**Background**

We fly loads and spray crops for farms, pipelines and survey camps that trucks can't reach, and we build our own field equipment. We need a heavy cargo drone: an unmanned multirotor that takes off vertically, carries freight on shackles and can spray from a boom. The sites have petrol but no mains power. Crews of two bring the aircraft in shipping containers.

**Goals**

- Payload of 181 kg, freight and spray liquid together.
- At least 45 minutes in the air at full load.
- 60 km/h in transit.
- At least 40 l of spray liquid, laid from a boom whose end nozzles are at least 3.5 m apart.
- Ready to fly within 15 minutes of leaving the container.
- A full-load landing at 1 m/s on hard ground does no damage.

**Constraints**

- Take-off mass of at most 550 kg.
- In flight, at most 6 m long and 2.5 m wide over everything that turns.
- Two aircraft stand side by side in a 20-foot container, with a door 2.34 m wide and 5.9 m of length inside.
- Freight hangs from four M10 shackles.
- It works in rain, dust and its own spray.
- The crew can stop all drives by radio, and by hand from outside the rotors' reach. One electrical fault in the stop circuit must not shut the drives down in flight.
- We need 20 aircraft a year. Our workshop is a small frame and machine shop. It can't grind gear teeth, and it can support only one moulding tool for this aircraft.

# The design

**What the load asks of the air**

I budget 250 kg empty, 181 kg of payload and 37 kg of petrol, 468 kg in all, and size for 490 kg. That weighs 4.8 kN. The width limit of 2.5 m governs the rotors. One rotor of that diameter has 4.9 m² of disc. Two of 2.0 m, placed end to end, have 6.3 m² and need about 12 percent less power for the same lift. They also turn opposite ways, so their torques cancel.

Each fixed-pitch carbon rotor gives 2,500 N for 315 N·m at 1,740 rpm, and 3,000 N for 375 N·m at 1,900 rpm. Hover therefore takes 2 × 57.4 = 115 kW.

**Petrol straight to the rotors**

Batteries lose at once: 115 kW for 45 minutes is 86 kWh, or 430 kg at 0.2 kWh/kg. With the payload that passes 550 kg before there is any aircraft. A petrol generator with electric lift motors loses about 15 percent on the way. Full climb takes 149 kW at the rotors, so the engine would have to give 176 kW.

I choose a turbocharged V4 of 160 kW at 5,700 rpm and drive the rotors through gears and shafts. The reduction is 30/25 × 40/16 = 3, which gives 1,900 rpm. Full climb leaves 11 kW for gear losses and a 7 kW generator, so there the battery may have to help.

**Steering without moving the lift blades**

Cyclic pitch would need two swashplates, servos and blade bearings. Instead, eight electric propellers sit in pairs on four arms, and the throttle governs climb. Each is to give 150 N at 6,500 rpm. The motor's rated 3.5 N·m is 2.4 kW there, and an ideal disc of 24 inches already needs 2.2 kW. At 65 percent of the ideal it takes 4.9 N·m, just under the motor's peak of 5, so 150 N is for short bursts. The lower propeller also works in the upper one's wash. A thrust stand must show what a pair holds before release, and larger motors must follow if that is too little. The discs lean 20 degrees outboard, so diagonal corners also give yaw, at most 4 × 150 N × sin 20° × 2.42 m = 497 N·m.

All eight at rated torque draw 8 × 49 A × 50 V = 20 kW and the radiator fans 2 kW, against 7 kW from the generator. The 1 kWh battery covers the gap for about four minutes, or under three at the peak of 70 A each. That suits gusts, not continuous full steering.

**Bringing the power out to the masts**

The engine sits low in the middle. Three spur gears of module 3 lift the drive by 202.5 mm to a line between the masts. They run at 22 m/s, so their flanks are ground after hardening, at an outside gear shop. The bevel pairs are bought.

Each mast takes up to 150 N·m from its shaft. The disc packs carry 250 N·m and the carbon tubes 400 N·m. The long tube is 1,164 mm of 45 × 41. It whirls at about 7,800 rpm and runs at 4,750. A steel tube of that section would whirl near 5,500 before its flanges are counted, which is too close.

The mast's taper bearing takes the lift. Its foot floats in a roller bearing, so the aluminium case can grow.

**Rotors that may tilt**

At 60 km/h the advancing tip meets 199 m/s of air and the retreating one 166, so it has 1.4 times the dynamic pressure. A rigid hub would pass that tilting moment into mast and truss on every turn. Each rotor therefore teeters on a hardened 20 mm pin in needle bearings, 12.6 degrees each way. The pin lies 60 degrees askew, so a rising blade loses pitch and the tips move only 6.3 degrees.

The pin also carries the torque. 375 N·m over 68 mm between the bearings is 5.5 kN a side, and 14 mm outside the mast that bends the pin with about 98 MPa.

**A welded lattice**

At 20 aircraft a year, sawn and notched 6061 tube with laser-cut plate needs only jigs. I allow 115 MPa beside a weld. Under 3,000 N at a mast, a top chord of 30 × 5 carries 2.8 kN, or 7 MPa. The heavy wall is there for the rotor's shaking. Holes that must line up are reamed after welding, and bolts cross the tubes in welded sleeves.

**Folding by twelve degrees**

Fixed arms would leave the aircraft wider than half a container door. Each arm turns on two 12 mm pins at a cage corner, and a hinged stay locks it to the mast plate with one ball-lock pin. Arm, stay and frame close a triangle, so the hinges need no clamping. Swung in by 12 degrees, the arms lie along the frame, and the same pin locks the stay in a second hole.

**Legs that are springs**

Two arched tubes of 42CrMo4, 25 × 3 at 42 HRC, carry the skids. I estimate that they sink 35 mm at 1 m/s. With the rotors still bearing two thirds of the weight, the peak force is 2 × (245 + 56) J / 0.035 m = 17 kN, or 3.6 g. Their bolts sit in slots so that the arches can flatten.

**Tanks and boom**

Two welded fuel tanks of 25 l stand on one diagonal and two spray tanks of 23 l on the other, so a pair filled alike neither rolls nor pitches the aircraft. The spray tanks take the one mould. The stainless boom has sixteen nozzles, with 4.01 m between the end ones.

**Power, stopping and cables**

A 50 V bus feeds the steering motors through two contactors in parallel. Two channels, each with its own fuse, plug, relay and stop receiver, hold the drives in, and either is enough. A single receiver on both could shut the drives down by one false trip. The two receivers share an antenna, but their contacts stay closed without a signal, so a broken antenna costs the radio stop and not the flight. The stop button opens both channels. The button stands on the far side, about 330 mm outside the nearer rotor disc. That is within an arm's length of the blades, so it must move farther out, on a stalk that folds for the container. To stand 850 mm outside the disc, it needs about 0.8 m of stalk beyond its plate. Someone leaning on the end with 100 N would bend that 4 mm plate with over 200 MPa, so the stalk's root on the frame, its hinge and latch and its lead have still to be worked out.

Motor cables run under the arms' lower chords and pass the hinges in a loose bow. Hoses and leads cross the cage floor in rubber combs. The avionics box is sealed and breathes through a membrane vent.

**Order of assembly and service**

The frame is welded, reamed and painted, then set on its gear. Shelves with their electrics come next, then engine with splitter, exhaust and batteries. Links, shafts and gearboxes follow, then tanks, radiator, arms and boom. Blades and side panel go on last. One engine link is unscrewed to lift out the flight battery.

**Check against the brief**

- Payload 181 kg: not shown yet. 6.0 kN stands against 4.85 kN of weight, or 5.4 kN at 550 kg, but the drag of the rotors' wash on frame and shelves comes off the lift and has still to be worked out.
- Take-off mass: to be weighed. My sum of the parts comes to 276 kg empty, so about 494 kg at take-off. Shaft guards, the air filter, the button's stalk, a stiffer lattice and any larger motors come on top, and must stay within the 56 kg that are left.
- 45 minutes: to be tested. 50 l should last about an hour.
- 60 km/h: to be tested. Along the frame the rotors' side forces may use up all the yaw control, so flight tests must set the limit there. Across the frame they cancel.
- Spray: met, with 46 l and 4.01 m. The middle 1.38 m has no nozzles and relies on overlapping fans.
- Flight size: met, 5.2 × 2.3 m over the discs.
- Container: met. Folded, with blades parked lengthwise, it is 1.15 m wide and 5.3 m long. Two leave under 50 mm in the door, so they need guiding in. Two people can't carry 276 kg through that gap, so each rolls in on a dolly with a jack, up a ramp and between floor rails, which I add to the kit.
- Ready in 15 minutes: to be tested.
- Landing at 1 m/s: to be drop-tested. By my estimate the arches spring back. At 2 m/s the arches bend for good and must be replaced. The engine beams count on their welded ends to share the load.
- M10 shackles: met, on four lugs. Their holes are only 145 mm above the ground, so bulky freight is slung on lines.
- Weather: to be tested. The engine has no air filter yet and must get one for the dust.
- Stopping: missed for the button's place, the rest to be tested without blades. A fault in either channel, or a false trip in its receiver, leaves the other channel holding the drives in. A radio stop needs both receivers to answer, so both are tried before every flight.
- Workshop limits: met, with gear grinding sent out and one mould.
- 20 a year: open until the hours for one aircraft are added up and set against the shop's.

The largest open risk is resonance. Two blades at 1,740 rpm shake the frame at 58 Hz, and I estimate lattice modes between 42 and 60 Hz. An empty hover needs 1,280 rpm and full climb 1,900, so the beat runs from 43 to 63 Hz, and retuning can hardly keep every mode clear of it. The lattice must be stiffened and damped until its welds bear the shaking at all these speeds, which may cost mass. A tied-down run with strain gauges, raised in steps, must show that before free flight. The drive shafts have no guards, and the radiator on one side leaves a standing roll moment that the steering propellers must hold. Both shafts need fixed guards that also hold a broken tube. End rails and struts cross 7 mm above the tubes, so the guards must be interrupted there. The flight battery, lifted over the side of its heat shield, passes only 7 mm under the short tube, so the guard there must come off. Over the engine, which is lowered in from above, nothing yet carries a guard.

The model that follows has no stalk for the button, no shaft guards, no air filter and no stiffer lattice yet. These four hold up its release. The dolly, ramp and floor rails, also still to be drawn, go out with the first aircraft.

design.py (build123d, millimetres) builds the pieces and their assembly, and ends with product, the parts list, where each made piece names the folder of its shop programs. Its other words: bodies: what moves as one, the first standing still; joins: how the copies of a body hold; joints: a tree, each at 0 in the pose drawn; stops: copies that meet at the end of a range; couples: gears, screws, belts and cables; cables: drawn only; order: each copy with the way it comes from, and how far; show: about six seconds of the product at work; carries: the load of its use; yearly: how many are made in a year; spec: the ratings, loads, sizes and flows of such a product; drives: what moves each axis; tools: tool points with their payload; balances: it walks, flies, swims or balances. Part 1 of 6:

FILE: design.py
"""Heavy-lift multirotor: one petrol engine turns two lift rotors, eight electric propellers steer."""
import math
from functools import cache
from typing import NamedTuple

from build123d import *


def sin(angle):
    return math.sin(math.radians(angle))


def cos(angle):
    return math.cos(math.radians(angle))


class Tube(NamedTuple):
    d: float
    wall: float
    square: bool = False


class Turned(NamedTuple):
    """A round piece along z: where it starts, and its steps outside and inside as (diameter, end), or for a cone (diameter, end, diameter at the end)."""
    start: float
    outside: list
    inside: list = []


X, Y, Z = Vector(1, 0, 0), Vector(0, 1, 0), Vector(0, 0, 1)
UP, DOWN = (Align.CENTER, Align.CENTER, Align.MIN), (Align.CENTER, Align.CENTER, Align.MAX)
CORNERS = [(1, -1), (1, 1), (-1, 1), (-1, -1)]  # signs of x and y, in the order of the copies
PITCH = {3: 0.5, 4: 0.7, 5: 0.8, 6: 1, 8: 1.25, 10: 1.5}
CLEARANCE = {3: 3.4, 4: 4.5, 5: 5.5, 6: 6.6, 8: 9, 10: 11}
FINE, LEAD_IN, TIGHT, CUP_FIT, PLAY, WELD_GAP = 1.5, 0.5, 0.02, 0.06, 0.05, 0.2  # fine pitch, chamfer, press fits on steel and in aluminium, running fit, round a welded boss

TAPER = 1 / 10  # DIN 1448 shaft ends

# Tubes, 6061-T6 unless said, sized for its 115 MPa beside a weld
POST, RAIL, SILL, BEAM, BRACE = Tube(50, 2), Tube(25, 2), Tube(40, 3, True), Tube(30, 2, True), Tube(20, 1.5)
TOP_CHORD, LOW_CHORD, HEAD, LACE, BAR = Tube(30, 5), Tube(35, 4), Tube(40, 5), Tube(16, 2), Tube(20, 2, True)
ARM_CHORD, ARM_LACE, KNUCKLE, TIP = Tube(24, 2), Tube(12, 1), Tube(25, 3), Tube(45, 2)
STAY_CHORD, STAY_LACE = Tube(16, 1.5), Tube(10, 1)
SLEEVES = {10: Tube(16, 2.5), 8: Tube(14, 2.5), 6: Tube(12, 2.5), 5: Tube(10, 2)}  # welded in and dressed flush where a bolt crosses an aluminium tube
# The arches are the springs: at 490 kg, 1 m/s sinks them 35 mm, for 3.6 g and 960 MPa, and they spring back from 1.3 m/s.
# At 2 m/s they take a set and stop the aircraft in 70 mm, at 6 g; nothing of the frame hangs lower than 84.
ARCH, SKID, GEAR_HRC, GEAR_SILL = Tube(25, 3), Tube(30, 2), 42, SILL._replace(wall=4)  # 42CrMo4, and the aluminium sills that they hang on
BOOM, MUFFLER, INLET = Tube(12, 1.5), Tube(114, 1), Tube(40, 1)  # stainless

# Cage
CAGE_X, CAGE_Y, FLOOR, TOP = 375, 390, 185, 700  # post centres, floor and top rail centres
POST_Z, BRACE_Z = (160, 722), (220, 675)
FLOOR_TOP, SILL_OUT = FLOOR + SILL.d / 2, CAGE_X + SILL.d / 2
BEAM_X, MOUNT_Y, MOUNT_H = 130, 165, 30  # engine beams and rubber mounts
PANEL_W, PANEL_Z, PANEL_T, PANEL_LIP, PANEL_SCREWS = 780, (161, 718), 1.5, (680, 16), (270, 445, 620)
NUTSERT_D, NUTSERT_RIM = 7, 1  # M5 rivet nut
PANEL_Y = CAGE_Y + POST.d / 2 + NUTSERT_RIM
GNSS_Y, WHIP_X, WHIP_LEAN = 200, -245, 25

# Main trusses
MAST_X, HEAD_Y, HEAD_Z, CHORD_Z = 1240, 135, (490, 740), (220, 525)  # a head post runs past both chords, so that they are welded all round
TRUSS_L = math.hypot(MAST_X - CAGE_X, CAGE_Y - HEAD_Y)
TRUSS_ANGLE = -math.degrees(math.atan2(CAGE_Y - HEAD_Y, MAST_X - CAGE_X))
TRUSS_NODES, NODE_GAP = (55, 200, 380, 530, 660, 770, 872), 9  # along the truss, lower and upper in turn
STRUT_X, BAR_Z = 960, 340
PLATE_Z, PLATE_T, PLATE_EAR, LOCK_LUG_T = 722, 12, 150, 6
LEAD_TIES, LEAD_Z = (110, 330, 470, 690), TOP + 19  # along the near top chords
SEAT_Z, SEAT_L, SEAT_H, SEAT_T, SEAT_BORE = 512, 150, 78, 4, 25

# Arms and their stays
HINGE_X, HINGE_Y, ARM_L, ARM_ANGLE = 412, 430, 1930, 12
FOLD_IN, FOLD_OUT = -20, 75
ARM_ROOT_Z, ARM_LOW, KINK, KINK_R = 195, 510, 1190, 100
ARM_SLOPE = math.degrees(math.atan2(ARM_LOW - ARM_ROOT_Z, KINK))
ARM_NODES, ARM_BAY = (40, 295, 500, 707, 912, 1195), 220
UPRIGHT = 1215
TIES = (130, 370, 610, 830, 1050, 1310, 1540, 1740)
TIP_Z, STAY_OFFSET, STAY_Z, STAY_LOW = (455, 755), 48, (491, 719), (520, 672)
STAY_NODES = (55, 180, 320, 465, 590, 710, 810, 900)
LOCK, LOCK_D, LOCK_HOLE, EYE_D, EYE_H = (125, 110), 10, 10.2, 25, 80  # from the mast
EYE_RAMP, EYE_SINK, VEE_SEAT, VEE_GAP = 5, 3, (28, 46, 10), 0.15  # the eye's cone and countersink; its seat's depth, width and height
LUG_T, LUG_R, STAY_LUG_R, STOP_R, STOP_LUG_R, PARK_Y = 16, 26, 18, 110, 15, 200
PIN_D, PIN_L, PIN_THREAD, PIN_AF, BUSH_D, BUSH_L, BUSH_RIM, END_PLAY = 12, 26, 14, 19, 20, 20, 3, 0.5
STAY_SHIM_D, STAY_SHIM_T = 18, 1  # a DIN 988 pack on each stay's upper bush, chosen at assembly: it takes up what sawing and welding leave over the end play
STAY_BUSH_Z = STAY_Z[1] - END_PLAY - STAY_SHIM_T
STOP_L, BUFFER_D, BUFFER_L, FRICTION_T, FRICTION_GAP = (38, 80), 20, 34, 3, 2.5  # upper and lower stop pins, their rubber sleeves, the arm's friction washer
TAB_WASHER_D, TAB_WASHER_T, NOSE_R, NOSE_HOLE = 34, 1, 12, 5  # DIN 432
TIP_XY = Vector(HINGE_X + ARM_L * cos(ARM_ANGLE), HINGE_Y + ARM_L * sin(ARM_ANGLE))
STAY_XY = TIP_XY + Vector(sin(ARM_ANGLE), -cos(ARM_ANGLE)) * STAY_OFFSET
STAY_RUN = Vector(MAST_X + LOCK[0], LOCK[1]) - STAY_XY
STAY_L, STAY_ANGLE = STAY_RUN.length, math.degrees(math.atan2(STAY_RUN.Y, STAY_RUN.X)) % 360
STOWED = STAY_ANGLE - 180 - ARM_ANGLE + math.degrees(math.asin((STAY_OFFSET - (EYE_D + ARM_CHORD.d) / 2) / STAY_L))
STOP_SPREAD = math.degrees(math.asin((ARM_CHORD.d + BUFFER_D) / 2 / STOP_R))
ARM_STOPS = [(STOP_R * cos(a), STOP_R * sin(a)) for a in (ARM_ANGLE + FOLD_IN - STOP_SPREAD, ARM_ANGLE + FOLD_OUT + STOP_SPREAD)]
STAY_OVER = -math.degrees(VEE_GAP / cos(45) / STAY_L)  # the seat lies just past the lock hole
# For transport the arm lies along x, and the same pin locks its stay in a second hole
PARK_ANGLE = math.degrees(math.asin((HINGE_Y - STAY_OFFSET - PARK_Y) / STAY_L))
PARK, PARKED = (HINGE_X + ARM_L - STAY_L * cos(PARK_ANGLE) - MAST_X, PARK_Y), STAY_ANGLE - 180 - ARM_ANGLE - PARK_ANGLE
LOCK_LUG_TOP = PLATE_Z - EYE_H - 2 * END_PLAY
LOCK_GRIP = PLATE_Z + PLATE_T - LOCK_LUG_TOP + LOCK_LUG_T + 1
SEATS = [(*LOCK, STAY_ANGLE + 90), (*PARK, PARK_ANGLE + 270)]  # each hole, and the way in which the eye swings to it

# Steering units: outrunners of the 80 class with 24 inch propellers
CANT, MOTOR_SEAT, BRACKET_BOLTS = 20, 18, (28, 46)  # lean; motor face beyond the post's end; cross bolts from that face
BRACKET_T, BRACKET_W = 3, 60
MOTOR_D, MOTOR_H, MOTOR_PCD, PROP_HUB, PROP_PILOT, PROP_SCREW, PROP_WASHER = 80, 46, 35, 12, 10, 11, 2
PROP_ANGLES = [(112, 58), (-69, -69), (-36, 83), (6, -47)]  # upper and lower, from the arm
# Blade rows: radius, chord, thickness, twist, share of aerofoil against hub section
PROP_ROWS = [(0, 36, 16, 0, 0), (22, 36, 16, 0, 0), (66, 48, 8, 16, 0.8), (120, 58, 6, 15, 1), (200, 46, 4, 10, 1), (280, 27, 2.5, 7, 1), (305, 13, 2, 6, 1)]
# A lift rotor gives 2500 N for 315 N m at 1740 rpm, and 3000 N for 375 N m at 1900 rpm; a steering propeller 150 N at 6500 rpm.
ROTOR_ROWS = [(0, 160, 90, 0, 0), (60, 160, 90, 0, 0), (170, 170, 54, 18, 0.6), (280, 195, 32, 24, 1), (500, 190, 23, 22, 1), (750, 160, 16, 18, 1), (940, 115, 11, 15, 1), (1000, 75, 8, 14, 1)]
ROTOR_T, ROTOR_PCD, ROTOR_HOLE, ROTOR_BORE, MAST_ANGLES = 76, 120, 10.5, 88, (36, 153)  # angles in whole teeth of the bevel wheel

# Landing gear
SKID_X, SKID_FLAT, SKID_R, SKID_RISE, SKID_TIP = 575, 330, 60, 65, 65
ARCH_Y, ARCH_R, ARCH_ANGLE, ARCH_SHORT = 250, 1200, 22, 9
ARCH_LEG = (SKID_X - ARCH_R * sin(ARCH_ANGLE)) / cos(ARCH_ANGLE)
ARCH_TOP = SKID.d / 2 + ARCH_LEG * sin(ARCH_ANGLE) + ARCH_R * (1 - cos(ARCH_ANGLE))
HANGER_X, HANGER_T, HANGER_R, HANGER_SLOT = 345, 12, 18, (-2, 6)  # the bolt's travel in its slot; a landing with drift bends a hanger with 45 MPa
PAYLOAD_Y, PAYLOAD_DROP, PAYLOAD_R, PAYLOAD_T = 315, 20, 15, 8  # lugs under the end sills
HANGER_Z = ARCH_TOP - ARCH_R + math.sqrt(ARCH_R ** 2 - HANGER_X ** 2)

# Engine and splitter: sizes
LINE_Z, SPLIT_X = 658, 245
MODULE, TEETH, FACE, BACKLASH = 3, (25, 40, 30), 34, 0.2
CENTRES = (0, MODULE * (TEETH[0] + TEETH[1]) / 2, MODULE * (TEETH[0] + 2 * TEETH[1] + TEETH[2]) / 2)
CRANK_Z = LINE_Z - CENTRES[2]
HALF_ROOM, HALF_WALL, HALF_SEAT, HALF_PAD, HALF_BOSS = 19, 26, 35, 40, 44  # levels from the joint face
HALF_OUTLINE, HALF_ROOMS, PAD_R, BELL_PAD_R, BOSS_D = (62, 80, 64), (44, 66, 51), 38, 62, 70
HALF_BOLTS = [(-53, 0), *[(x, j * y) for x, y in ((30, 54), (CENTRES[1], 73), (165, 60), (243, 41)) for j in (1, -1)]]
HALF_DOWELS, BREATHER_ANGLE, JET_ASIDE = [(-12, 52), (200, -57)], 70, 32
DOWEL_D, DOWEL_IN, DOWEL_DEPTH, DOWEL_SLOT = 6, 10, 12, 8  # ISO 2338; its length in the case; depth and length of its seats in the cover
END_FLOAT, DRAIN_ANGLE, PORT_Z, UNION_H = 0.2, 215, 11, 22  # each shaft's float at each end; the oil's way back to the engine
JET_THREAD, JET_PITCH, JET_D, JET_PORT = 8, 1, 14, 12  # each oil jet passes 1.4 l/min at 4 bar
BELL_L, BELL_D, BELL_PCD, BELL_SQUARE, IDLER_HOLES = 90, 184, 202, 70, (38, 22)
BELL_FLOOR, BELL_RECESS = 10, (116, 6)  # diameter and floor of the recess in which the screws' heads stand 4 clear of the clutch drum
BELL_HOLES = [(BELL_PCD / 2 * cos(a), j * BELL_PCD / 2 * sin(a)) for a in (55, 115, 160) for j in (1, -1)]  # where a driver passes the splitter
ENGINE_X, ENGINE_L, VEE, MANIFOLD_Y, HEADER_Y, HEADER_END, CRANK_D = SPLIT_X - HALF_PAD - BELL_L, 330, 35, 135, 170, 345, 35
GENERATOR_SQUARE, GENERATOR_L, CRANK_SEAT, CRANK_KEY = 122, 50, (4, 36), 19  # the taper at each end of the crank, from the engine's face
ROLLER, MAST_TAPER, PINION_TAPER, TAIL_TAPER = (30, 62, 16), (40, 68, 19), (25, 52, 22), (25, 47, 15)  # NJ206, 32008 X, 33205, 32005 X
HUB_SEAL = MAST_SEAL = (40, 52, 7)  # DIN 3760
KEY_SHORT, KEY_WIDE, KEY_TOP = (8, 7, 28), (12, 8, 63), 3  # DIN 6885 A
SPLINE_TEETH, SPLINE_MODULE, SPLINE_SHIFT, SPLINE_D, SPLINE_Z = 27, 1, 0.4, 29.6, (45, 63)  # on the input gear: 30 MPa on its flanks at 268 N m
SHAFT_D, HUB_L, FLANGE_D, FLANGE_T, FLEX_T, FLEX_PCD, WASHER_T, CRANK_WASHER_T, END_TAP = 25, 36, 84, 8, 24, 64, 4, 5, 20
FLEX_PACK, FLEX_BUSH, FITTED_D, FITTED_L = (46, 2.4), (16, 18), 10, 12  # the discs' bore and thickness, their bushes, the shoulder of the ISO 7379 screws
CARBON, SPIGOT_L, GLUE_GAP = Tube(45, 2), 45, 0.2  # at 100 GPa the long tube whirls at 7800 rpm; it runs at 4750
STUB_END = HALF_SEAT + HUB_L - 1
# Two links tie the splitter to the right truss at the height of the shafts, so the engine rocks on its mounts by 0.3 mm a g along them
LINK, LINK_ASIDE, LINK_TAP, LINK_LUG_Y, LINK_LUG_Z, LINK_LUG_T = RAIL, 72, 13, 148, 672, 8
ROD_BALL, ROD_EYE, ROD_SHANK, LINK_WASHER_T = (16, 12), (24, 9), (17, 42), 1.6  # ISO 12240-4 K, M8: diameter and width of ball and eye, and where the thread starts and ends
LINK_START, LINK_CAP = 26, 6  # from a ball to the link's end; the collar of its welded plug


def gear_shaft(teeth, back=(), front=()):
    """A splitter gear on its journals; back and front are its stubs' steps from the journal outward, as (diameter, distance from the middle)."""
    journal, seat = ROLLER[0] + TIGHT, HALF_SEAT - LEAD_IN
    steps = [(journal, -HALF_ROOM), (38, -FACE / 2), (MODULE * (teeth + 2), FACE / 2), (38, HALF_ROOM), (journal, seat)]
    starts = [-seat] + [-z for _, z in back]
    return Turned(starts[-1], [(d, z) for (d, _), z in zip(back, starts)][::-1] + steps + list(front))


KEYED_STUB, SPLINED_STUB = [(SHAFT_D + TIGHT, STUB_END)], [(SHAFT_D, SPLINE_Z[0]), (SPLINE_D, SPLINE_Z[1])]
INPUT_GEAR, IDLER_GEAR, OUTPUT_GEAR = gear_shaft(TEETH[0], SPLINED_STUB), gear_shaft(TEETH[1]), gear_shaft(TEETH[2], KEYED_STUB, KEYED_STUB)
STUB_KEY = HALF_SEAT + HUB_L / 2 + 1
BELL = Turned(-4, [(BELL_D - PLAY, 0), (220, 10), (BELL_D, BELL_L)], [(BELL_D - 8, BELL_L - BELL_FLOOR), (BELL_RECESS[0], BELL_L - BELL_RECESS[1]), (BOSS_D, BELL_L)])
COUPLING_HUB = Turned(0, [(36, 2), (HUB_SEAL[0], HUB_L - FLANGE_T), (FLANGE_D, HUB_L)], [(SHAFT_D, HUB_L)])
SHAFT_FLANGE = Turned(0, [(FLANGE_D, FLANGE_T), (CARBON.d - 2 * CARBON.wall - GLUE_GAP, FLANGE_T + SPIGOT_L)], [(32, FLANGE_T + SPIGOT_L)])
END_WASHER, CRANK_WASHER = Turned(0, [(35, WASHER_T)], [(CLEARANCE[8], WASHER_T)]), Turned(0, [(44, CRANK_WASHER_T)], [(CLEARANCE[10], CRANK_WASHER_T)])
LINK_END = Turned(-14, [(LINK.d - 2 * LINK.wall - WELD_GAP, 0), (LINK.d, LINK_CAP)])


def tapered(d, start, end):
    """The step of a taper seat that is d across at its start."""
    return d, end, d - TAPER * (end - start)


# Mast gearbox, from the bevels' apex, z along the mast and the pinion toward -x
BEVEL_MODULE, BEVEL_TEETH, BEVEL_FACE, BEVEL_SHIFT = 4, (16, 40), 26, 0.35
CASE_HALF, CASE_Z, CASE_BOLT = 100, (-52, 8, PLATE_Z + PLATE_T - LINE_Z, 88), 80  # foot, shoulder, flange, top
CASE_LOW, CASE_HIGH = (52, 42), (90, 58)  # radius, and half width of the pinion's boss
ROOM_D, ROOM_FLOOR, NECK_BORE, PINION_BORE, PINION_DEPTH = 168, 14, 70, 76, 72
COVER_PCD, NECK_SQUARE, CARTRIDGE_SQUARE, SENSOR_R, ROOF = 184, 61, 62, 52, 114
COVER_D, COVER_FLUTE, COVER_SEAT = 196, 10, CASE_Z[3] + 8  # the screws stand in flutes round the cover
WHEEL_Z, PINION_Z, WHEEL_BORE = (32, 45, 100), (58, 89), 42  # hub face, back, hub end; toe and hub end
SHIM_T = 1  # DIN 988 packs, chosen at assembly: behind each bevel for the backlash, and between the pinion's bearings for their preload
# Lift and the bevels' thrust keep the mast's taper bearing seated, and its foot floats in a roller bearing while the case grows. Both outer rings stay tight to 125 C.
LOW_BEARING, TOP_BEARING, PINION_BEARINGS, MAST_FIT = -125, 106, (90, 135), 0.09
ROTOR_SEAT, ROTOR_HUB_T, ROTOR_FLANGE, ROTOR_SHAFT, CLAMP_T = 222, 12, 145, MAST_SEAL[0] - 0.1, 6
# Each rotor teeters on a cross pin through its centre of mass, and so passes little tilting moment to mast and truss
TEETER_Z, TEETER_PIN, TEETER_CUP, MAST_OVER = 51, (20, 80), (20, 26, 16), 22  # above the hub's foot; ISO 8734; BK 2016; the mast's end above the pin
HUB_BORE, HUB_MOUTH, HUB_MOUTH_L, TEETER_BUFFER = 56, 78, 24, (54, 18)
# The pin lies askew to the blades (delta-3): a rising blade loses pitch, and the tips stay high above the arm hinges. Two dowels under the pin clock each rotor
TEETER_SKEW, HUB_DOWEL_ANGLE, HUB_DOWEL_IN, DRILL_POINT, ROTOR_DOWEL_HOLE = 60, 90, 7, 0.3 * DOWEL_D, (6.5, 15)
CUP_SEAT, CUP_END = TEETER_CUP[1] - 2 * TIGHT, ROTOR_BORE / 2 - 2
TEETER_SEAT = TEETER_PIN[0] - TIGHT  # an undersize reamer, so that the smallest pin is still tight in the largest hole
TEETER = math.degrees(math.acos(TEETER_BUFFER[0] / 2 / math.hypot(HUB_MOUTH / 2, TEETER_Z - LEAD_IN)) - math.atan2(TEETER_Z - LEAD_IN, HUB_MOUTH / 2))
TOWER_D, OIL_ROOM, BARREL_D, RETURN_SLOT = 82, 9, 66, (8, 25.5)  # the cover round the lift bearing and the room above it; the cartridge, and the oil's way back under its outer bearing
COVER_TOP, PINION_HUB = TOP_BEARING + MAST_TAPER[2] + OIL_ROOM + MAST_SEAL[2], PINION_BEARINGS[1] + TAIL_TAPER[2]
MESH_JET, SUMP_Z = (-48, 56), -31  # under the wheel's teeth; the scavenge port, below which the foot bearing stands in oil
MAST_PIN, NECK_END = ROTOR_SEAT + TEETER_Z, SEAT_Z - LINE_Z - 2
O_CORD, O_GROOVE, O_LEAD_IN = 2, (3, 2.8), 0.8  # the groove is so much smaller than the bore, and so wide


def spigot(bore, start, end, play=PLAY):
    """The steps of a spigot with an O-ring groove in its middle."""
    middle = (start + end) / 2
    return [(bore - play, middle - O_GROOVE[1] / 2), (bore - O_GROOVE[0], middle + O_GROOVE[1] / 2), (bore - play, end)]


def pin(length, washer=0):
    """Screws through a lug; the origin is under its head, and length is that of its plain end."""
    return Turned(-washer - LUG_T - length, [(PIN_D - 2 * PLAY, -washer - LUG_T), (PIN_THREAD, -2), (PIN_D - 2 * PLAY, 0), (PIN_AF / cos(30), 6)])


COVER = Turned(CASE_Z[3] - 10, [*spigot(ROOM_D, CASE_Z[3] - 10, CASE_Z[3], 3 * PLAY), (COVER_D, ROOF), (TOWER_D, COVER_TOP)],
               [(ROOM_D - 10, ROOF - 8), (MAST_TAPER[1] - MAST_FIT, TOP_BEARING + MAST_TAPER[2]), (60, COVER_TOP - MAST_SEAL[2]), (MAST_SEAL[1], COVER_TOP)])
NECK = Turned(NECK_END, [(SEAT_BORE - 2 * PLAY, LOW_BEARING - 12), (74, CASE_Z[0] - 8), (104, CASE_Z[0]), *spigot(NECK_BORE, CASE_Z[0], CASE_Z[0] + 10)],
              [(0, LOW_BEARING - 4), (54, LOW_BEARING), (ROLLER[1] - MAST_FIT, LOW_BEARING + ROLLER[2]), (ROLLER[1] - MAST_FIT, LOW_BEARING + ROLLER[2] + 1, ROLLER[1] + 1),
               (ROLLER[1] + 1, CASE_Z[0] + 10)])
CARTRIDGE = Turned(CASE_HALF - 12, [*spigot(PINION_BORE, CASE_HALF - 12, CASE_HALF), (104, CASE_HALF + 8), (BARREL_D, PINION_HUB + 10)],
                   [(PINION_TAPER[1] - CUP_FIT, PINION_BEARINGS[0] + PINION_TAPER[2]), (42, PINION_BEARINGS[1]), (TAIL_TAPER[1] - CUP_FIT, PINION_HUB + 3), (HUB_SEAL[1], PINION_HUB + 10)])
MAST = Turned(LOW_BEARING, [(ROLLER[0] + TIGHT, LOW_BEARING + ROLLER[2]), (38, WHEEL_Z[0] - 12), (50, WHEEL_Z[0] - SHIM_T), (WHEEL_BORE + TIGHT, WHEEL_Z[2] - 1), (MAST_TAPER[0] + TIGHT, TOP_BEARING + MAST_TAPER[2]),
                            (ROTOR_SHAFT, MAST_PIN + MAST_OVER)])
WHEEL_KEY = (KEY_WIDE, WHEEL_BORE, (WHEEL_Z[0] + WHEEL_Z[2] - 1) / 2)  # key, shaft, middle
MAST_SPACER = Turned(WHEEL_Z[2], [(50, TOP_BEARING)], [(MAST_TAPER[0] + 0.2, TOP_BEARING)])
PINION_SHAFT = Turned(PINION_Z[0] + 1, [(SHAFT_D + TIGHT, PINION_BEARINGS[0] + PINION_TAPER[2]), (31, PINION_BEARINGS[1] - SHIM_T), (SHAFT_D + TIGHT, PINION_HUB + HUB_L - 1)])
PINION_KEYS = (sum(PINION_Z) / 2 + 1, PINION_HUB + HUB_L / 2 + 1)
ROTOR_HUB_L = ROTOR_HUB_T + ROTOR_T - 1
ROTOR_HUB = Turned(0, [(ROTOR_FLANGE, ROTOR_HUB_T), (ROTOR_BORE - 2 * PLAY, ROTOR_HUB_L)], [(HUB_MOUTH, HUB_MOUTH_L), (HUB_BORE, ROTOR_HUB_L)])
SHAFT_ENDS = [(SPLIT_X + i * (HALF_SEAT + HUB_L + FLEX_T), i * (MAST_X - PINION_HUB - HUB_L - FLEX_T)) for i in (1, -1)]
DRIVE_TUBES = [abs(far - near) - 2 * FLANGE_T for near, far in SHAFT_ENDS]
HINGE_PIN, UPPER_STOP, LOWER_STOP = pin(PIN_L, TAB_WASHER_T), pin(STOP_L[0]), pin(STOP_L[1])
STAY_EYE = Turned(-EYE_H, [(EYE_D - 2 * EYE_RAMP, EYE_RAMP - EYE_H, EYE_D), (EYE_D, -2), (EYE_D, 0, EYE_D - 4)], [(LOCK_HOLE, -EYE_SINK), (LOCK_HOLE, 0, LOCK_HOLE + 2 * EYE_SINK)])
HINGE_BUSH = Turned(-BUSH_L, [(BUSH_D + 2 * TIGHT, -BUSH_RIM), (KNUCKLE.d, 0)], [(PIN_D, 0)])

# Tanks: two for fuel and two for spray, each pair across the diagonal, so that no filling rolls or pitches the aircraft
TANK_L, TANK_W, TANK_H, TANK_R, TANK_T, POLY_T = 336, 160, 500, 25, 2, 4
TANK_X, TANK_Y, BEARER_X = TANK_L / 2 + 4, CAGE_Y - RAIL.d / 2 - TANK_W / 2, 312
FILLER_X, COCK_X, SENDER_X, FILLER_THREAD, POLY_NECK = 72, 92, -33, 45, (70, 20)  # from a tank's middle
STRAP_XS, STRAP_W, STRAP_T = (-285, -42, 42, 285), 25, 1.5
BAFFLE_TABS, BAFFLE_TAB = (-200, -100, 0, 100, 200), 40  # welded through slots in the outer wall, whose two fields then carry 10 MPa under a full tank
TANK_STOP_X, TANK_STOP, BRACE_PAD = 100, (80, 45, 6), (26, 230)
COLLECTOR_D, COLLECTOR_L, COLLECTOR_Z, SENDER_H = 60, 180, 172, 22
NOTCH_DEPTH, NOTCH_R, COOLANT_X, COOLANT_Z = 32, 50, -329, (300, 590)  # the coolant hoses pass through two flutes in the far spray tank's end
FILLER = Turned(-TANK_T, [(42, 0), (52, 6), (FILLER_THREAD - 3, 10), (FILLER_THREAD, 26)], [(36, 26)])
FUEL_OUTLET = Turned(-TANK_T, [(18, 0), (26, 8)])
COCK_DROP, COCK_HALF, COCK_TAIL = 14, 9, Turned(0, [(12, 5), (8, 23), (9, 28)], [(5.5, 28)])  # for hose of 8 bore
ELBOW_DROP, ELBOW_HALF, ELBOW_TAIL = 22, 9, Turned(0, [(16, 6), (13, 25), (14, 30)], [(10, 30)])  # for hose of 13 bore
MAT_T, MAT_BACK, MAT_X, MAT_H, WRAP_T = 8, 1.5, (-305, 350), 450, 10  # heat mats on the tanks' inner walls; lagging of the exhaust
BAND_D, BAND_T, BAND_EAR, BELLOWS_D, BELLOWS_X, SLIP = 54, 5, (36, 8), 50, (358, 450), 10  # V-band flanges, the screws of their clamps, and the braided bellows behind them

# Shelves in the trusses, x outward from the middle
SHELF_T, SHELF_END, SHELF_HALF, SHELF_BOLT_Y, APRON_Z = 3, 830, 225, 175, 110
SHELF_Z = BAR_Z + BAR.d / 2
SHELF_TOP = SHELF_Z + SHELF_T
EAR_T, EAR_OUT, UNIT_GAP = 5, 8, 4  # bought units stand clear of the deck, on ears for M4 screws
# Cable windows (length, width) with their edge trim, and where they lie
LONG_WINDOW, END_WINDOW, WINDOW_R, TRIM_T, TRIM_LIP = (56, 330), (70, 130), 12, 1.5, 4
LONG_WINDOWS, END_WINDOWS = [(472, 0)], [(775, 140), (775, -140)]
SHIELD_T, SHIELD_X, SHIELD_HALF, SHIELD_H = 1.5, (436, 706), 127, (135, 160)  # round the batteries; heights of its sides and its end
# Cables and hoses over the cage floor, each as (y, diameter), and the combs that hold them
LANE_Z, PAIR_LANES, PAIR_D, PAIR_HALF, COMB_L, COMB_T, COMB_H = FLOOR_TOP + 13, (-72, -18, 18, 72), 7, 4, 276, 5, 26
LANES = {"plus": (-123, 18), "minus": (-98, 18), "fuel": (-48, 10), "spray": (0, 12), "CAN": (88, 4), "pump": (100, 5), "charging": (122, 8)}
# length, width, height, ears at each end
ESC, BATTERY, STARTER_BATTERY = (120, 50, 26, 1), (230, 160, 140, 2), (150, 66, 115, 1)
FUSE_BOX, RECTIFIER, ECU, CONTACTOR = (200, 90, 32, 1), (120, 80, 35, 1), (150, 90, 30, 1), (66, 134, 70, 2)
PUMP, ALTIMETER, AUTOPILOT, MODEM = (170, 70, 80, 1), (50, 55, 55, 1), (90, 46, 30, 1), (90, 55, 18, 1)
PRECHARGE, RECEIVER = (60, 36, 28, 1), (70, 40, 18, 1)
ESC_AT = [(590, y, 0) for y in (-90, -35, 35, 90)]
BATTERY_AT, STARTER_BATTERY_AT = (570, -36, 0), (540, 83, 0)
FUSE_BOX_AT, RECTIFIER_AT, ECU_AT, CONTACTOR_AT, PRECHARGE_AT = (565, 0, 90), (580, -165, 0), (595, 170, 0), (775, 0, 0), (658, 0, 0)
PUMP_Y, PUMP_Z, ALTIMETER_AT, DROP_H, DROP_T = -60, 150, (780, -110, 200), 195, 3
MUFFLER_X, MUFFLER_Z, MUFFLER_HALF, MUFFLER_END_T, MUFFLER_FOOT, TAIL_Y, TAIL_ANGLE = 788, 440, 195, 2, 30, 120, 30
FOOT_HOLE, FOOT_SLIDE, FOOT_BUSH = 20, 3, (7, MUFFLER_END_T + 0.3, 12, 1.5)  # each foot slides under the rims of two bushes while the shell grows by 4.8
# Radiator and switches, on the far side
RADIATOR_Y, RADIATOR_Z, CORE_HALF, FAN_D, FAN_T, TAB_T, TAB_BOLT_Z = (500, 550), (235, 695), 310, 300, 40, 6, (290, 620)
BOTTLE_AT, BOTTLE_SIZE, BOTTLE_T, BOTTLE_EAR, OVERFLOW_D = (-345, 455), (70, 380, 40), 2, 10, 8  # the coolant's expansion tank: x and z of its middle; width, height, depth
SWITCH_Y, SWITCH_Z, SWITCH_X, SWITCH_FOOT, SWITCH_PLATE, SWITCH_T = 565, 206, (-35, 35), 171, (140, 58), 4
# Avionics box
BOX_X, BOX_Z, BOX_L, BOX_W, BOX_H, BOX_T, LID_LIP, LID_GAP, GASKET_T = 560, 505, 300, 210, 54, 2, 22, 0.3, 6
PRESS_NUT = 5.4  # hole for a self-clinching M4 nut
LID_Z, LID_SCREW = BOX_H + 4, (100, 45)  # the lid's underside, which squeezes the sponge by a third; its screws along and up the wall
PILLARS, ISOLATOR_H, ISOLATOR_BAR = [(i * 130, j * 70) for i, j in CORNERS], 30, 8  # the box of 1.9 kg swings at 12 Hz, and gets a twentieth of what the blades shake at 58 Hz
PILLAR = Turned(0, [(12, BOX_Z - ISOLATOR_H - SHELF_TOP)])
SOCKETS, SOCKET_Z, PANEL_THREAD = [31 * (k - 2.5) for k in range(6)], 21, 16
BOX_VENT_AT, BOX_VENT_L = (-128, 0), 12  # in the floor, out of rain and downwash
BOARD_L, BOARD_W, BOARD_T, BOARD_AT, BOARD_H = 80, 150, 1.6, (60, 0), 8
HEADERS_OUT, HEADERS_IN = (-58, -34, -8, 14, 31, 51), (-60, 0, 44, 64)  # along the edge toward the sockets, and the other
BOARD_HOLES = [(i * (BOARD_L / 2 - 5), j * (BOARD_W / 2 - 5)) for i, j in CORNERS]
AUTOPILOT_AT, MODEM_AT, RECEIVER_AT, RECEIVER_2_AT = (-50, -74, 0), (-50, -19, 0), (-50, 33, 0), (-50, 77, 0)  # a stop receiver for each channel

# Spray boom
BOOM_CLAMP, CLAMP_Y = (30, 37, 27), 10  # DIN 3015-1, group 1a, two M6 at 20
BOOM_Z, BOOM_X, NOZZLE_END, NOZZLE_PITCH, NOZZLE_COUNT = BAR_Z - BAR.d / 2 - BOOM_CLAMP[2] / 2, (660, 2025), 2005, 188, 8
NOZZLES = [NOZZLE_END - k * NOZZLE_PITCH for k in range(NOZZLE_COUNT)]
ROD_D, ROD_R, ROD_TOP, ROD_KNEE, ROD_X, ROD_THREAD, UNION_L = 8, 16, (55, 80), 475, 1780, 32, 20
ROD_PATH = [(MAST_X + ROD_TOP[0], ROD_TOP[1], SEAT_Z + 16), (MAST_X + ROD_TOP[0], ROD_TOP[1], ROD_KNEE), (ROD_X, 30, BOOM_Z - BOOM.d / 2 - ROD_D / 6)]
ROD_PATH += [(x, -y, z) for x, y, z in reversed(ROD_PATH)]
PHASE_D, PHASE_DROP = 13, (21, 34.5)  # the two motor cables, below the arm's lower chord
HOSE_TIES, OIL_LINES = (280, 430, 660), ((17, -18, 8), (15, -29, 12))  # feed and scavenge below a top chord, as (aside, up, diameter)


# ---------------------------------------------------------------- Frame tubes
class Member(NamedTuple):
    """A straight tube from a to b. An end with a host (diameter, direction) is notched to that tube, whose axis passes through the end point.
    Holes are (distance along, axis, diameter, through both walls)."""
    tube: Tube
    a: tuple
    b: tuple
    hosts: tuple = (None, None)
    holes: tuple = ()
    up: tuple = (0, 0, 1)
    short: float = 0  # the notches' ears are sawn off this far from the ends, to clear a neighbour

    @property
    def length(self):
        return (Vector(self.b) - Vector(self.a)).length

    @property
    def plane(self):
        along = (Vector(self.b) - Vector(self.a)).normalized()
        return Plane(self.a, x_dir=along, z_dir=along.cross(Vector(self.up)).cross(along))

    @property
    def notches(self):
        """Each notch as (distance along, diameter, direction) in the piece's own frame."""
        own = self.plane
        return [(x, host[0], own.to_local_coords(own.origin + Vector(host[1]).normalized())) for x, host in zip((0, self.length), self.hosts) if host]

    @property
    def sawn(self):
        """Where the saw cuts: at the tips of the notches' ears, to the next half millimetre."""
        ends, r = [0, self.length], self.tube.d / 2
        rim = [Vector(0, cos(a), sin(a)) * (r / max(abs(cos(a)), abs(sin(a))) if self.tube.square else r) for a in range(0, 360, 15)]
        for x, d, axis in self.notches:
            u = (X * (-1 if x else 1)).cross(axis)
            meets = [(-u.dot(v) + math.sqrt(u.dot(v) ** 2 - u.dot(u) * (v.dot(v) - d * d / 4))) / u.dot(u) for v in (p.cross(axis) for p in rim)]
            back = max(math.ceil(2 * min(meets) + 1) / 2, self.short or -math.inf)
            ends[bool(x)] = x - back if x else back
        return ends


def lacing(tube, nodes, low, top_tube, low_tube, gap=0):
    """Diagonals between the top chord and a straight lower chord, whose height at s is low(s)."""
    upper, lower = (top_tube.d, X), (low_tube.d, (1, 0, low(1) - low(0)))
    bays = [(a + gap, b - gap) for a, b in zip(nodes, nodes[1:])]
    return [Member(tube, (a, 0, TOP), (b, 0, low(b)), (upper, lower)) if k % 2 else Member(tube, (a, 0, low(a)), (b, 0, TOP), (lower, upper)) for k, (a, b) in enumerate(bays)]


def truss_low(s):
    return CHORD_Z[0] + (CHORD_Z[1] - CHORD_Z[0]) * s / TRUSS_L


def truss_half(x):
    return CAGE_Y + (HEAD_Y - CAGE_Y) * (x - CAGE_X) / (MAST_X - CAGE_X)


def arm_low(s):
    return ARM_ROOT_Z + (ARM_LOW - ARM_ROOT_Z) * min(s, KINK) / KINK


def stay_low(s):
    return STAY_LOW[0] + (STAY_LOW[1] - STAY_LOW[0]) * s / STAY_L


ON_POSTS = ((POST.d, Z), (POST.d, Z))
CORNER_POST = Member(POST, (0, 0, POST_Z[0]), (0, 0, POST_Z[1]), holes=[(z - POST_Z[0], Z, NUTSERT_D, False) for z in PANEL_SCREWS], up=Y)
SIDE_SILL = Member(SILL, (-CAGE_X, -CAGE_Y, FLOOR), (CAGE_X, -CAGE_Y, FLOOR), ON_POSTS, [(CAGE_X + WHIP_X, Z, SLEEVES[8].d + WELD_GAP, True)])
END_SILL = Member(GEAR_SILL, (CAGE_X, -CAGE_Y, FLOOR), (CAGE_X, CAGE_Y, FLOOR), ON_POSTS, [(CAGE_Y + j * SHELF_BOLT_Y, Y, SLEEVES[6].d + WELD_GAP, True) for j in (-1, 1)], short=SILL.d / 2)
SIDE_RAIL = Member(RAIL, (-CAGE_X, -CAGE_Y, TOP), (CAGE_X, -CAGE_Y, TOP), ON_POSTS)
END_RAIL = Member(RAIL, (CAGE_X, -CAGE_Y, TOP), (CAGE_X, CAGE_Y, TOP), ON_POSTS, [(CAGE_Y + GNSS_Y, Z, SLEEVES[5].d + WELD_GAP, True)])
SIDE_BRACE = Member(BRACE, (-CAGE_X, -CAGE_Y, BRACE_Z[0]), (CAGE_X, -CAGE_Y, BRACE_Z[1]), ON_POSTS)
END_BRACE = Member(BRACE, (CAGE_X, -CAGE_Y, BRACE_Z[0]), (CAGE_X, CAGE_Y, BRACE_Z[1]), ON_POSTS)
BEAM_HALF, BEAM_Z = CAGE_Y - SILL.d / 2, FLOOR_TOP - BEAM.d / 2
ENGINE_BEAM = Member(BEAM, (BEAM_X, -BEAM_HALF, BEAM_Z), (BEAM_X, BEAM_HALF, BEAM_Z), holes=[(BEAM_HALF + j * MOUNT_Y, Z, SLEEVES[10].d + WELD_GAP, True) for j in (-1, 1)] + [(BEAM_HALF, -Z, NUTSERT_D, False)])
TANK_BEARER = Member(BAR, (BEARER_X, -BEAM_HALF, FLOOR_TOP - BAR.d / 2), (BEARER_X, BEAM_HALF, FLOOR_TOP - BAR.d / 2))
BEAM_SLEEVE, SILL_SLEEVE, BAR_SLEEVE, WHIP_SLEEVE, RAIL_SLEEVE, POST_SLEEVE = (
    Member(SLEEVES[bolt], (0, 0, 0), (host.d, 0, 0)) for bolt, host in ((10, BEAM), (6, SILL), (6, BAR), (8, SILL), (5, RAIL), (5, TIP)))
# A truss side, an arm and a stay each lie in the XZ plane of a frame of their own.
TRUSS_TOP = Member(TOP_CHORD, (0, 0, TOP), (TRUSS_L, 0, TOP), ((POST.d, Z), (HEAD.d, Z)))
TRUSS_LOW = Member(LOW_CHORD, (0, 0, CHORD_Z[0]), (TRUSS_L, 0, CHORD_Z[1]), ((POST.d, Z), (HEAD.d, Z)))
HEAD_POST = Member(HEAD, (TRUSS_L, 0, HEAD_Z[0]), (TRUSS_L, 0, HEAD_Z[1]), up=X)
TRUSS_LACES = lacing(LACE, TRUSS_NODES, truss_low, TOP_CHORD, LOW_CHORD, NODE_GAP)
BAR_X = CAGE_X + (MAST_X - CAGE_X) * (BAR_Z - CHORD_Z[0]) / (CHORD_Z[1] - CHORD_Z[0])
TRUSS_STRUT = Member(RAIL, (STRUT_X, -truss_half(STRUT_X), TOP), (STRUT_X, truss_half(STRUT_X), TOP), [(TOP_CHORD.d, (MAST_X - CAGE_X, j * (CAGE_Y - HEAD_Y), 0)) for j in (1, -1)])
SHELF_BAR = Member(BAR, (BAR_X, -truss_half(BAR_X), BAR_Z), (BAR_X, truss_half(BAR_X), BAR_Z), [(LOW_CHORD.d, (MAST_X - CAGE_X, j * (CAGE_Y - HEAD_Y), CHORD_Z[1] - CHORD_Z[0])) for j in (1, -1)],
                   [(truss_half(BAR_X) + j * y, Z, SLEEVES[6].d + WELD_GAP, True) for y in (CLAMP_Y, SHELF_BOLT_Y) for j in (-1, 1)])
ARM_KNUCKLE = Member(KNUCKLE, (0, 0, POST_Z[0] + BUSH_RIM), (0, 0, POST_Z[1] - BUSH_RIM - FRICTION_GAP), up=X)
ARM_TOP = Member(ARM_CHORD, (0, 0, TOP), (ARM_L, 0, TOP), ((KNUCKLE.d, Z), (TIP.d, Z)))
ARM_RISE = Member(ARM_CHORD, (0, 0, ARM_ROOT_Z), (KINK, 0, ARM_LOW), ((KNUCKLE.d, Z), None))  # the two straights of the bent lower chord
ARM_RUN = Member(ARM_CHORD, (KINK, 0, ARM_LOW), (ARM_L, 0, ARM_LOW), (None, (TIP.d, Z)))
TIP_BOLTS = [end + way * (MOTOR_SEAT - s) for end, way in ((TIP_Z[1], 1), (TIP_Z[0], -1)) for s in BRACKET_BOLTS]
TIP_POST = Member(TIP, (ARM_L, 0, TIP_Z[0]), (ARM_L, 0, TIP_Z[1]), holes=[(z - TIP_Z[0], Z, SLEEVES[5].d + WELD_GAP, True) for z in TIP_BOLTS], up=X)
ARM_LACES = lacing(ARM_LACE, ARM_NODES, arm_low, ARM_CHORD, ARM_CHORD, NODE_GAP / 2)
ON_CHORDS = ((ARM_CHORD.d, X), (ARM_CHORD.d, X))
ARM_UPRIGHT = Member(ARM_LACE, (UPRIGHT, 0, ARM_LOW), (UPRIGHT, 0, TOP), ON_CHORDS, up=-X)
OUTER_LACES = [Member(ARM_LACE, (UPRIGHT + (k + (k + 1) % 2) * ARM_BAY + (-1) ** (k + 1) * NODE_GAP, 0, ARM_LOW), (UPRIGHT + (k + k % 2) * ARM_BAY + (-1) ** k * NODE_GAP, 0, TOP), ON_CHORDS) for k in range(3)]
STAY_KNUCKLE = Member(KNUCKLE, (0, 0, STAY_Z[0] + BUSH_RIM), (0, 0, STAY_BUSH_Z - BUSH_RIM), up=X)
STAY_TOP = Member(STAY_CHORD, (0, 0, TOP), (STAY_L, 0, TOP), ((KNUCKLE.d, Z), (EYE_D, Z)))
STAY_BOTTOM = Member(STAY_CHORD, (0, 0, STAY_LOW[0]), (STAY_L, 0, STAY_LOW[1]), ((KNUCKLE.d, Z), (EYE_D, Z)))
STAY_LACES = lacing(STAY_LACE, STAY_NODES, stay_low, STAY_CHORD, STAY_CHORD, NODE_GAP / 3)
BOOM_TUBE = Member(BOOM, (BOOM_X[0], 0, BOOM_Z), (BOOM_X[1], 0, BOOM_Z), holes=[(x - BOOM_X[0], -Z, 4, False) for x in NOZZLES])
INLET_PIPE = Member(INLET, (BELLOWS_X[1] - SLIP, 0, CRANK_Z), (MUFFLER_X - 30, 0, CRANK_Z))
TAIL_PIPE = Member(INLET, *[(MUFFLER_X + r * cos(TAIL_ANGLE), 0, MUFFLER_Z - r * sin(TAIL_ANGLE)) for r in (30, 85)])


# ---------------------------------------------------------------- Sketches and features that many pieces use
def frame(origin, z=Z, x=None):
    """A place with its z axis, and its x axis if that matters."""
    return Location(Plane(origin, x_dir=x, z_dir=z))


def ring(pcd, count, first=0):
    return [(pcd / 2 * cos(first + 360 * k / count), pcd / 2 * sin(first + 360 * k / count)) for k in range(count)]


def square(side):
    return [(i * side / 2, j * side / 2) for i, j in CORNERS]


def tube_section(tube, plane=Plane.YZ):
    with BuildSketch(plane) as section:
        for size, mode in ((tube.d, Mode.ADD), (tube.d - 2 * tube.wall, Mode.SUBTRACT)):
            Rectangle(size, size, mode=mode) if tube.square else Circle(size / 2, mode=mode)
    return section.sketch


def belt_round(circles, plane=Plane.XY):
    """The outline that a belt takes round circles (x, y, radius), which are listed anticlockwise."""
    spans = []
    for (x0, y0, r0), (x1, y1, r1) in zip(circles, circles[1:] + circles[:1]):
        normal = math.degrees(math.atan2(y1 - y0, x1 - x0) - math.acos((r0 - r1) / math.hypot(x1 - x0, y1 - y0)))
        spans.append((normal, (x0 + r0 * cos(normal), y0 + r0 * sin(normal)), (x1 + r1 * cos(normal), y1 + r1 * sin(normal))))
    with BuildSketch(plane) as outline:
        with BuildLine():
            for (x, y, r), (before, _, arrive), (after, leave, reach) in zip(circles, spans[-1:] + spans, spans):
                if r:
                    middle = before + (after - before) % 360 / 2
                    ThreePointArc(arrive, (x + r * cos(middle), y + r * sin(middle)), leave)
                Line(leave, reach)
        make_face()
    return outline.sketch


def side_points(start, steps, inside=False):
    """One side of a turned piece as (radius, z), with a lead-in on every open edge but those of a groove or a steep cone."""
    sign, points = -1 if inside else 1, []
    radii, ends = [(d / 2, (cone[0] if cone else d) / 2) for d, _, *cone in steps], [start] + [step[1] for step in steps]
    groove = [0 < k < len(radii) - 1 and not inside and radii[k - 1][1] > r < radii[k + 1][0] for k, (r, _) in enumerate(radii)]
    for k, (first, last) in enumerate(radii):
        slope = (last - first) / (ends[k + 1] - ends[k])
        for r, z, other, way in ((first, ends[k], k - 1, 1), (last, ends[k + 1], k + 1, -1)):
            step = sign * (r - radii[other][way > 0]) if 0 <= other < len(radii) else 2 * LEAD_IN
            lead = 0 if step <= 0 or not r or abs(slope) > TAPER or 0 <= other < len(radii) and groove[other] else min(LEAD_IN, step / 2)
            points += [(r - sign * lead, z), (r + way * lead * slope, z + way * lead)][::way] if lead else [(r, z)]
    return list(dict.fromkeys(points))


def half_section(piece):
    bore = side_points(piece.start, piece.inside or [(0, piece.outside[-1][1])], inside=True)
    with BuildSketch(Plane.XZ) as section:
        Polygon(*side_points(piece.start, piece.outside), *reversed(bore), align=None)
    return section.sketch


def turned(piece):
    with BuildPart() as part:
        revolve(half_section(piece), Axis.Z)
    return part.part


def drill(places, d, depth):
    """Holes that go down from each place."""
    with Locations(*places):
        Cylinder(d / 2, depth, align=DOWN, mode=Mode.SUBTRACT)


def lead_in(places, d, width=LEAD_IN):
    """A 30 degree chamfer in the mouth of each bore."""
    with Locations(*places):
        Cone(d / 2, d / 2 + width, width * cos(30) / sin(30), align=DOWN, mode=Mode.SUBTRACT)


def tap(places, d, depth):
    """Blind threads, with the tap drill three pitches deeper."""
    drill(places, d, depth)
    drill(places, round(d - PITCH[d], 1), depth + 3 * PITCH[d])


def on(z, points, up=True):
    return [frame((x, y, z), Z if up else -Z) for x, y in points]


def key_seat(key, d, z):
    """Where a key's underside lies in a shaft along z, on its +x side."""
    return Plane((d / 2 + KEY_TOP - key[1], 0, z), x_dir=Z, z_dir=X)


def keyway(key, d, z):
    with BuildSketch(key_seat(key, d, z)) as slot:
        SlotOverall(key[2], key[0])
    extrude(slot.sketch, amount=key[1], mode=Mode.SUBTRACT)

def hub_keyway(key, d):
    Box(d / 2 + KEY_TOP + 0.3, key[0], 400, align=(Align.MIN, Align.CENTER, Align.CENTER), mode=Mode.SUBTRACT)


def flange(x, y, heading, width, height, t, r, down=False):
    """A right-angled bend of inside radius r and its leg, on the edge at (x, y) of a sheet that lies from z = 0 to t. height is over all."""
    out = Vector(cos(heading), sin(heading))
    with BuildSketch(Plane((x, y, t if down else 0), x_dir=out, z_dir=out.cross(-Z if down else Z))) as section:
        with BuildLine():
            TangentArc((0, 0), (r + t, r + t), tangent=(1, 0))
            Polyline((r + t, r + t), (r + t, height), (r, height), (r, r + t))
            TangentArc((r, r + t), (0, t), tangent=(0, -1))
            Line((0, t), (0, 0))
        make_face()
    extrude(section.sketch, amount=width / 2, both=True)


def ears(unit, at=(0, 0, 0)):
    """The screw holes of a bought unit that stands at (x, y, turn)."""
    length, width, _, count = unit
    holes = [(i * (length / 2 + EAR_OUT), v) for i in (-1, 1) for v in ((0,) if count == 1 else (-width / 3, width / 3))]
    return [(at[0] + u * cos(at[2]) - v * sin(at[2]), at[1] + u * sin(at[2]) + v * cos(at[2])) for u, v in holes]


def cut_tube(member):
    start, end = member.sawn
    with BuildPart() as part:
        extrude(tube_section(member.tube, Plane.YZ.offset(start)), amount=end - start)
        for x, d, axis in member.notches:
            with Locations(frame((x, 0, 0), axis)):
                Cylinder(d / 2, 200, mode=Mode.SUBTRACT)
        for x, axis, d, through in member.holes:
            drill([frame(X * x + axis * member.tube.d, axis)], d, member.tube.d * (1 + through))
    return part.part


def bent(points, radius, tube):
    """A tube or rod along a path with rounded corners."""
    with BuildPart() as part:
        with BuildLine() as path:
            FilletPolyline(*points, radius=radius)
        start = Plane(points[0], z_dir=Vector(points[1]) - Vector(points[0]))
        with BuildSketch(start):
            Circle(tube.d / 2)
            if tube.wall:
                Circle(tube.d / 2 - tube.wall, mode=Mode.SUBTRACT)
        sweep(path=path.wire())
    return part.part


# ---------------------------------------------------------------- Cage and main trusses
def make_corner_post():
    return cut_tube(CORNER_POST)


def make_side_sill():
    return cut_tube(SIDE_SILL)


def make_end_sill():
    return cut_tube(END_SILL)


def make_side_rail():
    return cut_tube(SIDE_RAIL)


def make_end_rail():
    return cut_tube(END_RAIL)


def make_side_brace():
    return cut_tube(SIDE_BRACE)


def make_end_brace():
    return cut_tube(END_BRACE)


def make_engine_beam():
    return cut_tube(ENGINE_BEAM)


def make_tank_bearer():
    return cut_tube(TANK_BEARER)


def make_beam_sleeve():
    return cut_tube(BEAM_SLEEVE)


def make_sill_sleeve():
    return cut_tube(SILL_SLEEVE)


def make_bar_sleeve():
    return cut_tube(BAR_SLEEVE)


def make_whip_sleeve():
    return cut_tube(WHIP_SLEEVE)


def make_rail_sleeve():
    return cut_tube(RAIL_SLEEVE)


def make_post_sleeve():
    return cut_tube(POST_SLEEVE)


def make_stay_stop():
    """A V-block on the lock lug; it centres the stay's eye, which comes from -x, on the hole at the origin."""
    depth, width, height = VEE_SEAT
    apex = (EYE_D / 2 + VEE_GAP) / cos(45)
    with BuildPart() as part:
        with BuildSketch() as outline:
            Polygon((0, -width / 2), (depth, -width / 2), (depth, width / 2), (0, width / 2), (0, apex), (apex, 0), (0, -apex), align=None)
            fillet(outline.vertices(), 3)
        extrude(amount=height)
    return part.part


def make_truss_top_chord():
    return cut_tube(TRUSS_TOP)


def make_truss_lower_chord():
    return cut_tube(TRUSS_LOW)


def make_head_post():
    return cut_tube(HEAD_POST)


def make_truss_strut():
    return cut_tube(TRUSS_STRUT)


def make_shelf_bar():
    return cut_tube(SHELF_BAR)


def make_truss_lace_a():
    return cut_tube(TRUSS_LACES[0])


def make_truss_lace_b():
    return cut_tube(TRUSS_LACES[1])


def make_truss_lace_c():
    return cut_tube(TRUSS_LACES[2])


def make_truss_lace_d():
    return cut_tube(TRUSS_LACES[3])


def make_truss_lace_e():
    return cut_tube(TRUSS_LACES[4])


def make_truss_lace_f():
    return cut_tube(TRUSS_LACES[5])


def make_hinge_lug():
    """Caps a corner post and carries the arm's hinge pin, which is at the origin; its two prongs carry the arm's stops."""
    with BuildPart() as part:
        for end in [(CAGE_X - HINGE_X, CAGE_Y - HINGE_Y, POST.d / 2 + 4), *[(x, y, STOP_LUG_R) for x, y in ARM_STOPS]]:
            extrude(belt_round([(0, 0, LUG_R), end]), amount=LUG_T)
        fillet([edge for edge in part.edges().filter_by(Axis.Z) if LUG_R + 0.01 < math.hypot(edge.center().X, edge.center().Y) < 1.5 * LUG_R], 10)
        drill(on(LUG_T, [(0, 0), *ARM_STOPS]), PIN_THREAD, LUG_T)
        drill(on(LUG_T, [(-NOSE_R, 0)]), NOSE_HOLE, LUG_T)
    return part.part


def make_mast_plate():
    """Carries a gearbox, which drops in from above, and the lock pins of two stays, for flight and for transport. The head posts pass through it and are welded from above."""
    edge = [(CASE_HALF + 10, 60), (PLATE_EAR, 80), (PLATE_EAR, 125), (-32, PARK_Y + 22), (-66, PARK_Y + 12), (-CASE_HALF - 5, CASE_HALF + 5)]
    with BuildPart() as part:
        with BuildSketch() as outline:
            Polygon(*[(x, -y) for x, y in reversed(edge)], *edge, align=None)
            Circle(CASE_HIGH[0] + 2, mode=Mode.SUBTRACT)
            Rectangle(2 * CASE_HALF, 2 * CASE_HIGH[1] + 6, align=(Align.MAX, Align.CENTER), mode=Mode.SUBTRACT)
            fillet([v for v in outline.vertices() if math.hypot(v.X, v.Y) > CASE_HIGH[0] + 3 or abs(v.Y) > 1], 14)
        extrude(amount=PLATE_T)
        drill(on(PLATE_T, [(0, j * HEAD_Y) for j in (1, -1)]), HEAD.d + WELD_GAP, PLATE_T)
        drill(on(PLATE_T, square(2 * CASE_BOLT)), CLEARANCE[10], PLATE_T)
        drill(on(PLATE_T, [(x, j * y) for x, y in (LOCK, PARK) for j in (1, -1)]), LOCK_HOLE, PLATE_T)
    return part.part


def make_lock_lug():
    """Welded to the head post under the stay's eye, so that the lock pin is held at both ends. A pad round each hole carries a V-block."""
    root, radius = HEAD.d / 2 + 5, VEE_SEAT[0] + 3
    pads = [(x + VEE_SEAT[0] / 2 * cos(way), y + VEE_SEAT[0] / 2 * sin(way), radius) for x, y, way in SEATS]
    edge, corner = pads[0][0] - radius, pads[0][1]
    with BuildPart() as part:
        with BuildSketch():
            add(belt_round([*pads, (-root, HEAD_Y, 0)]))
            Polygon((-2 * root, 0), (edge - 2, 0), (edge - 2, corner), (root, HEAD_Y), (-2 * root, HEAD_Y), align=None, mode=Mode.SUBTRACT)
            with Locations((0, HEAD_Y)):
                Circle(HEAD.d / 2, mode=Mode.SUBTRACT)
        extrude(amount=LOCK_LUG_T)
        drill(on(LOCK_LUG_T, [LOCK, PARK]), LOCK_HOLE, LOCK_LUG_T)
    return part.part
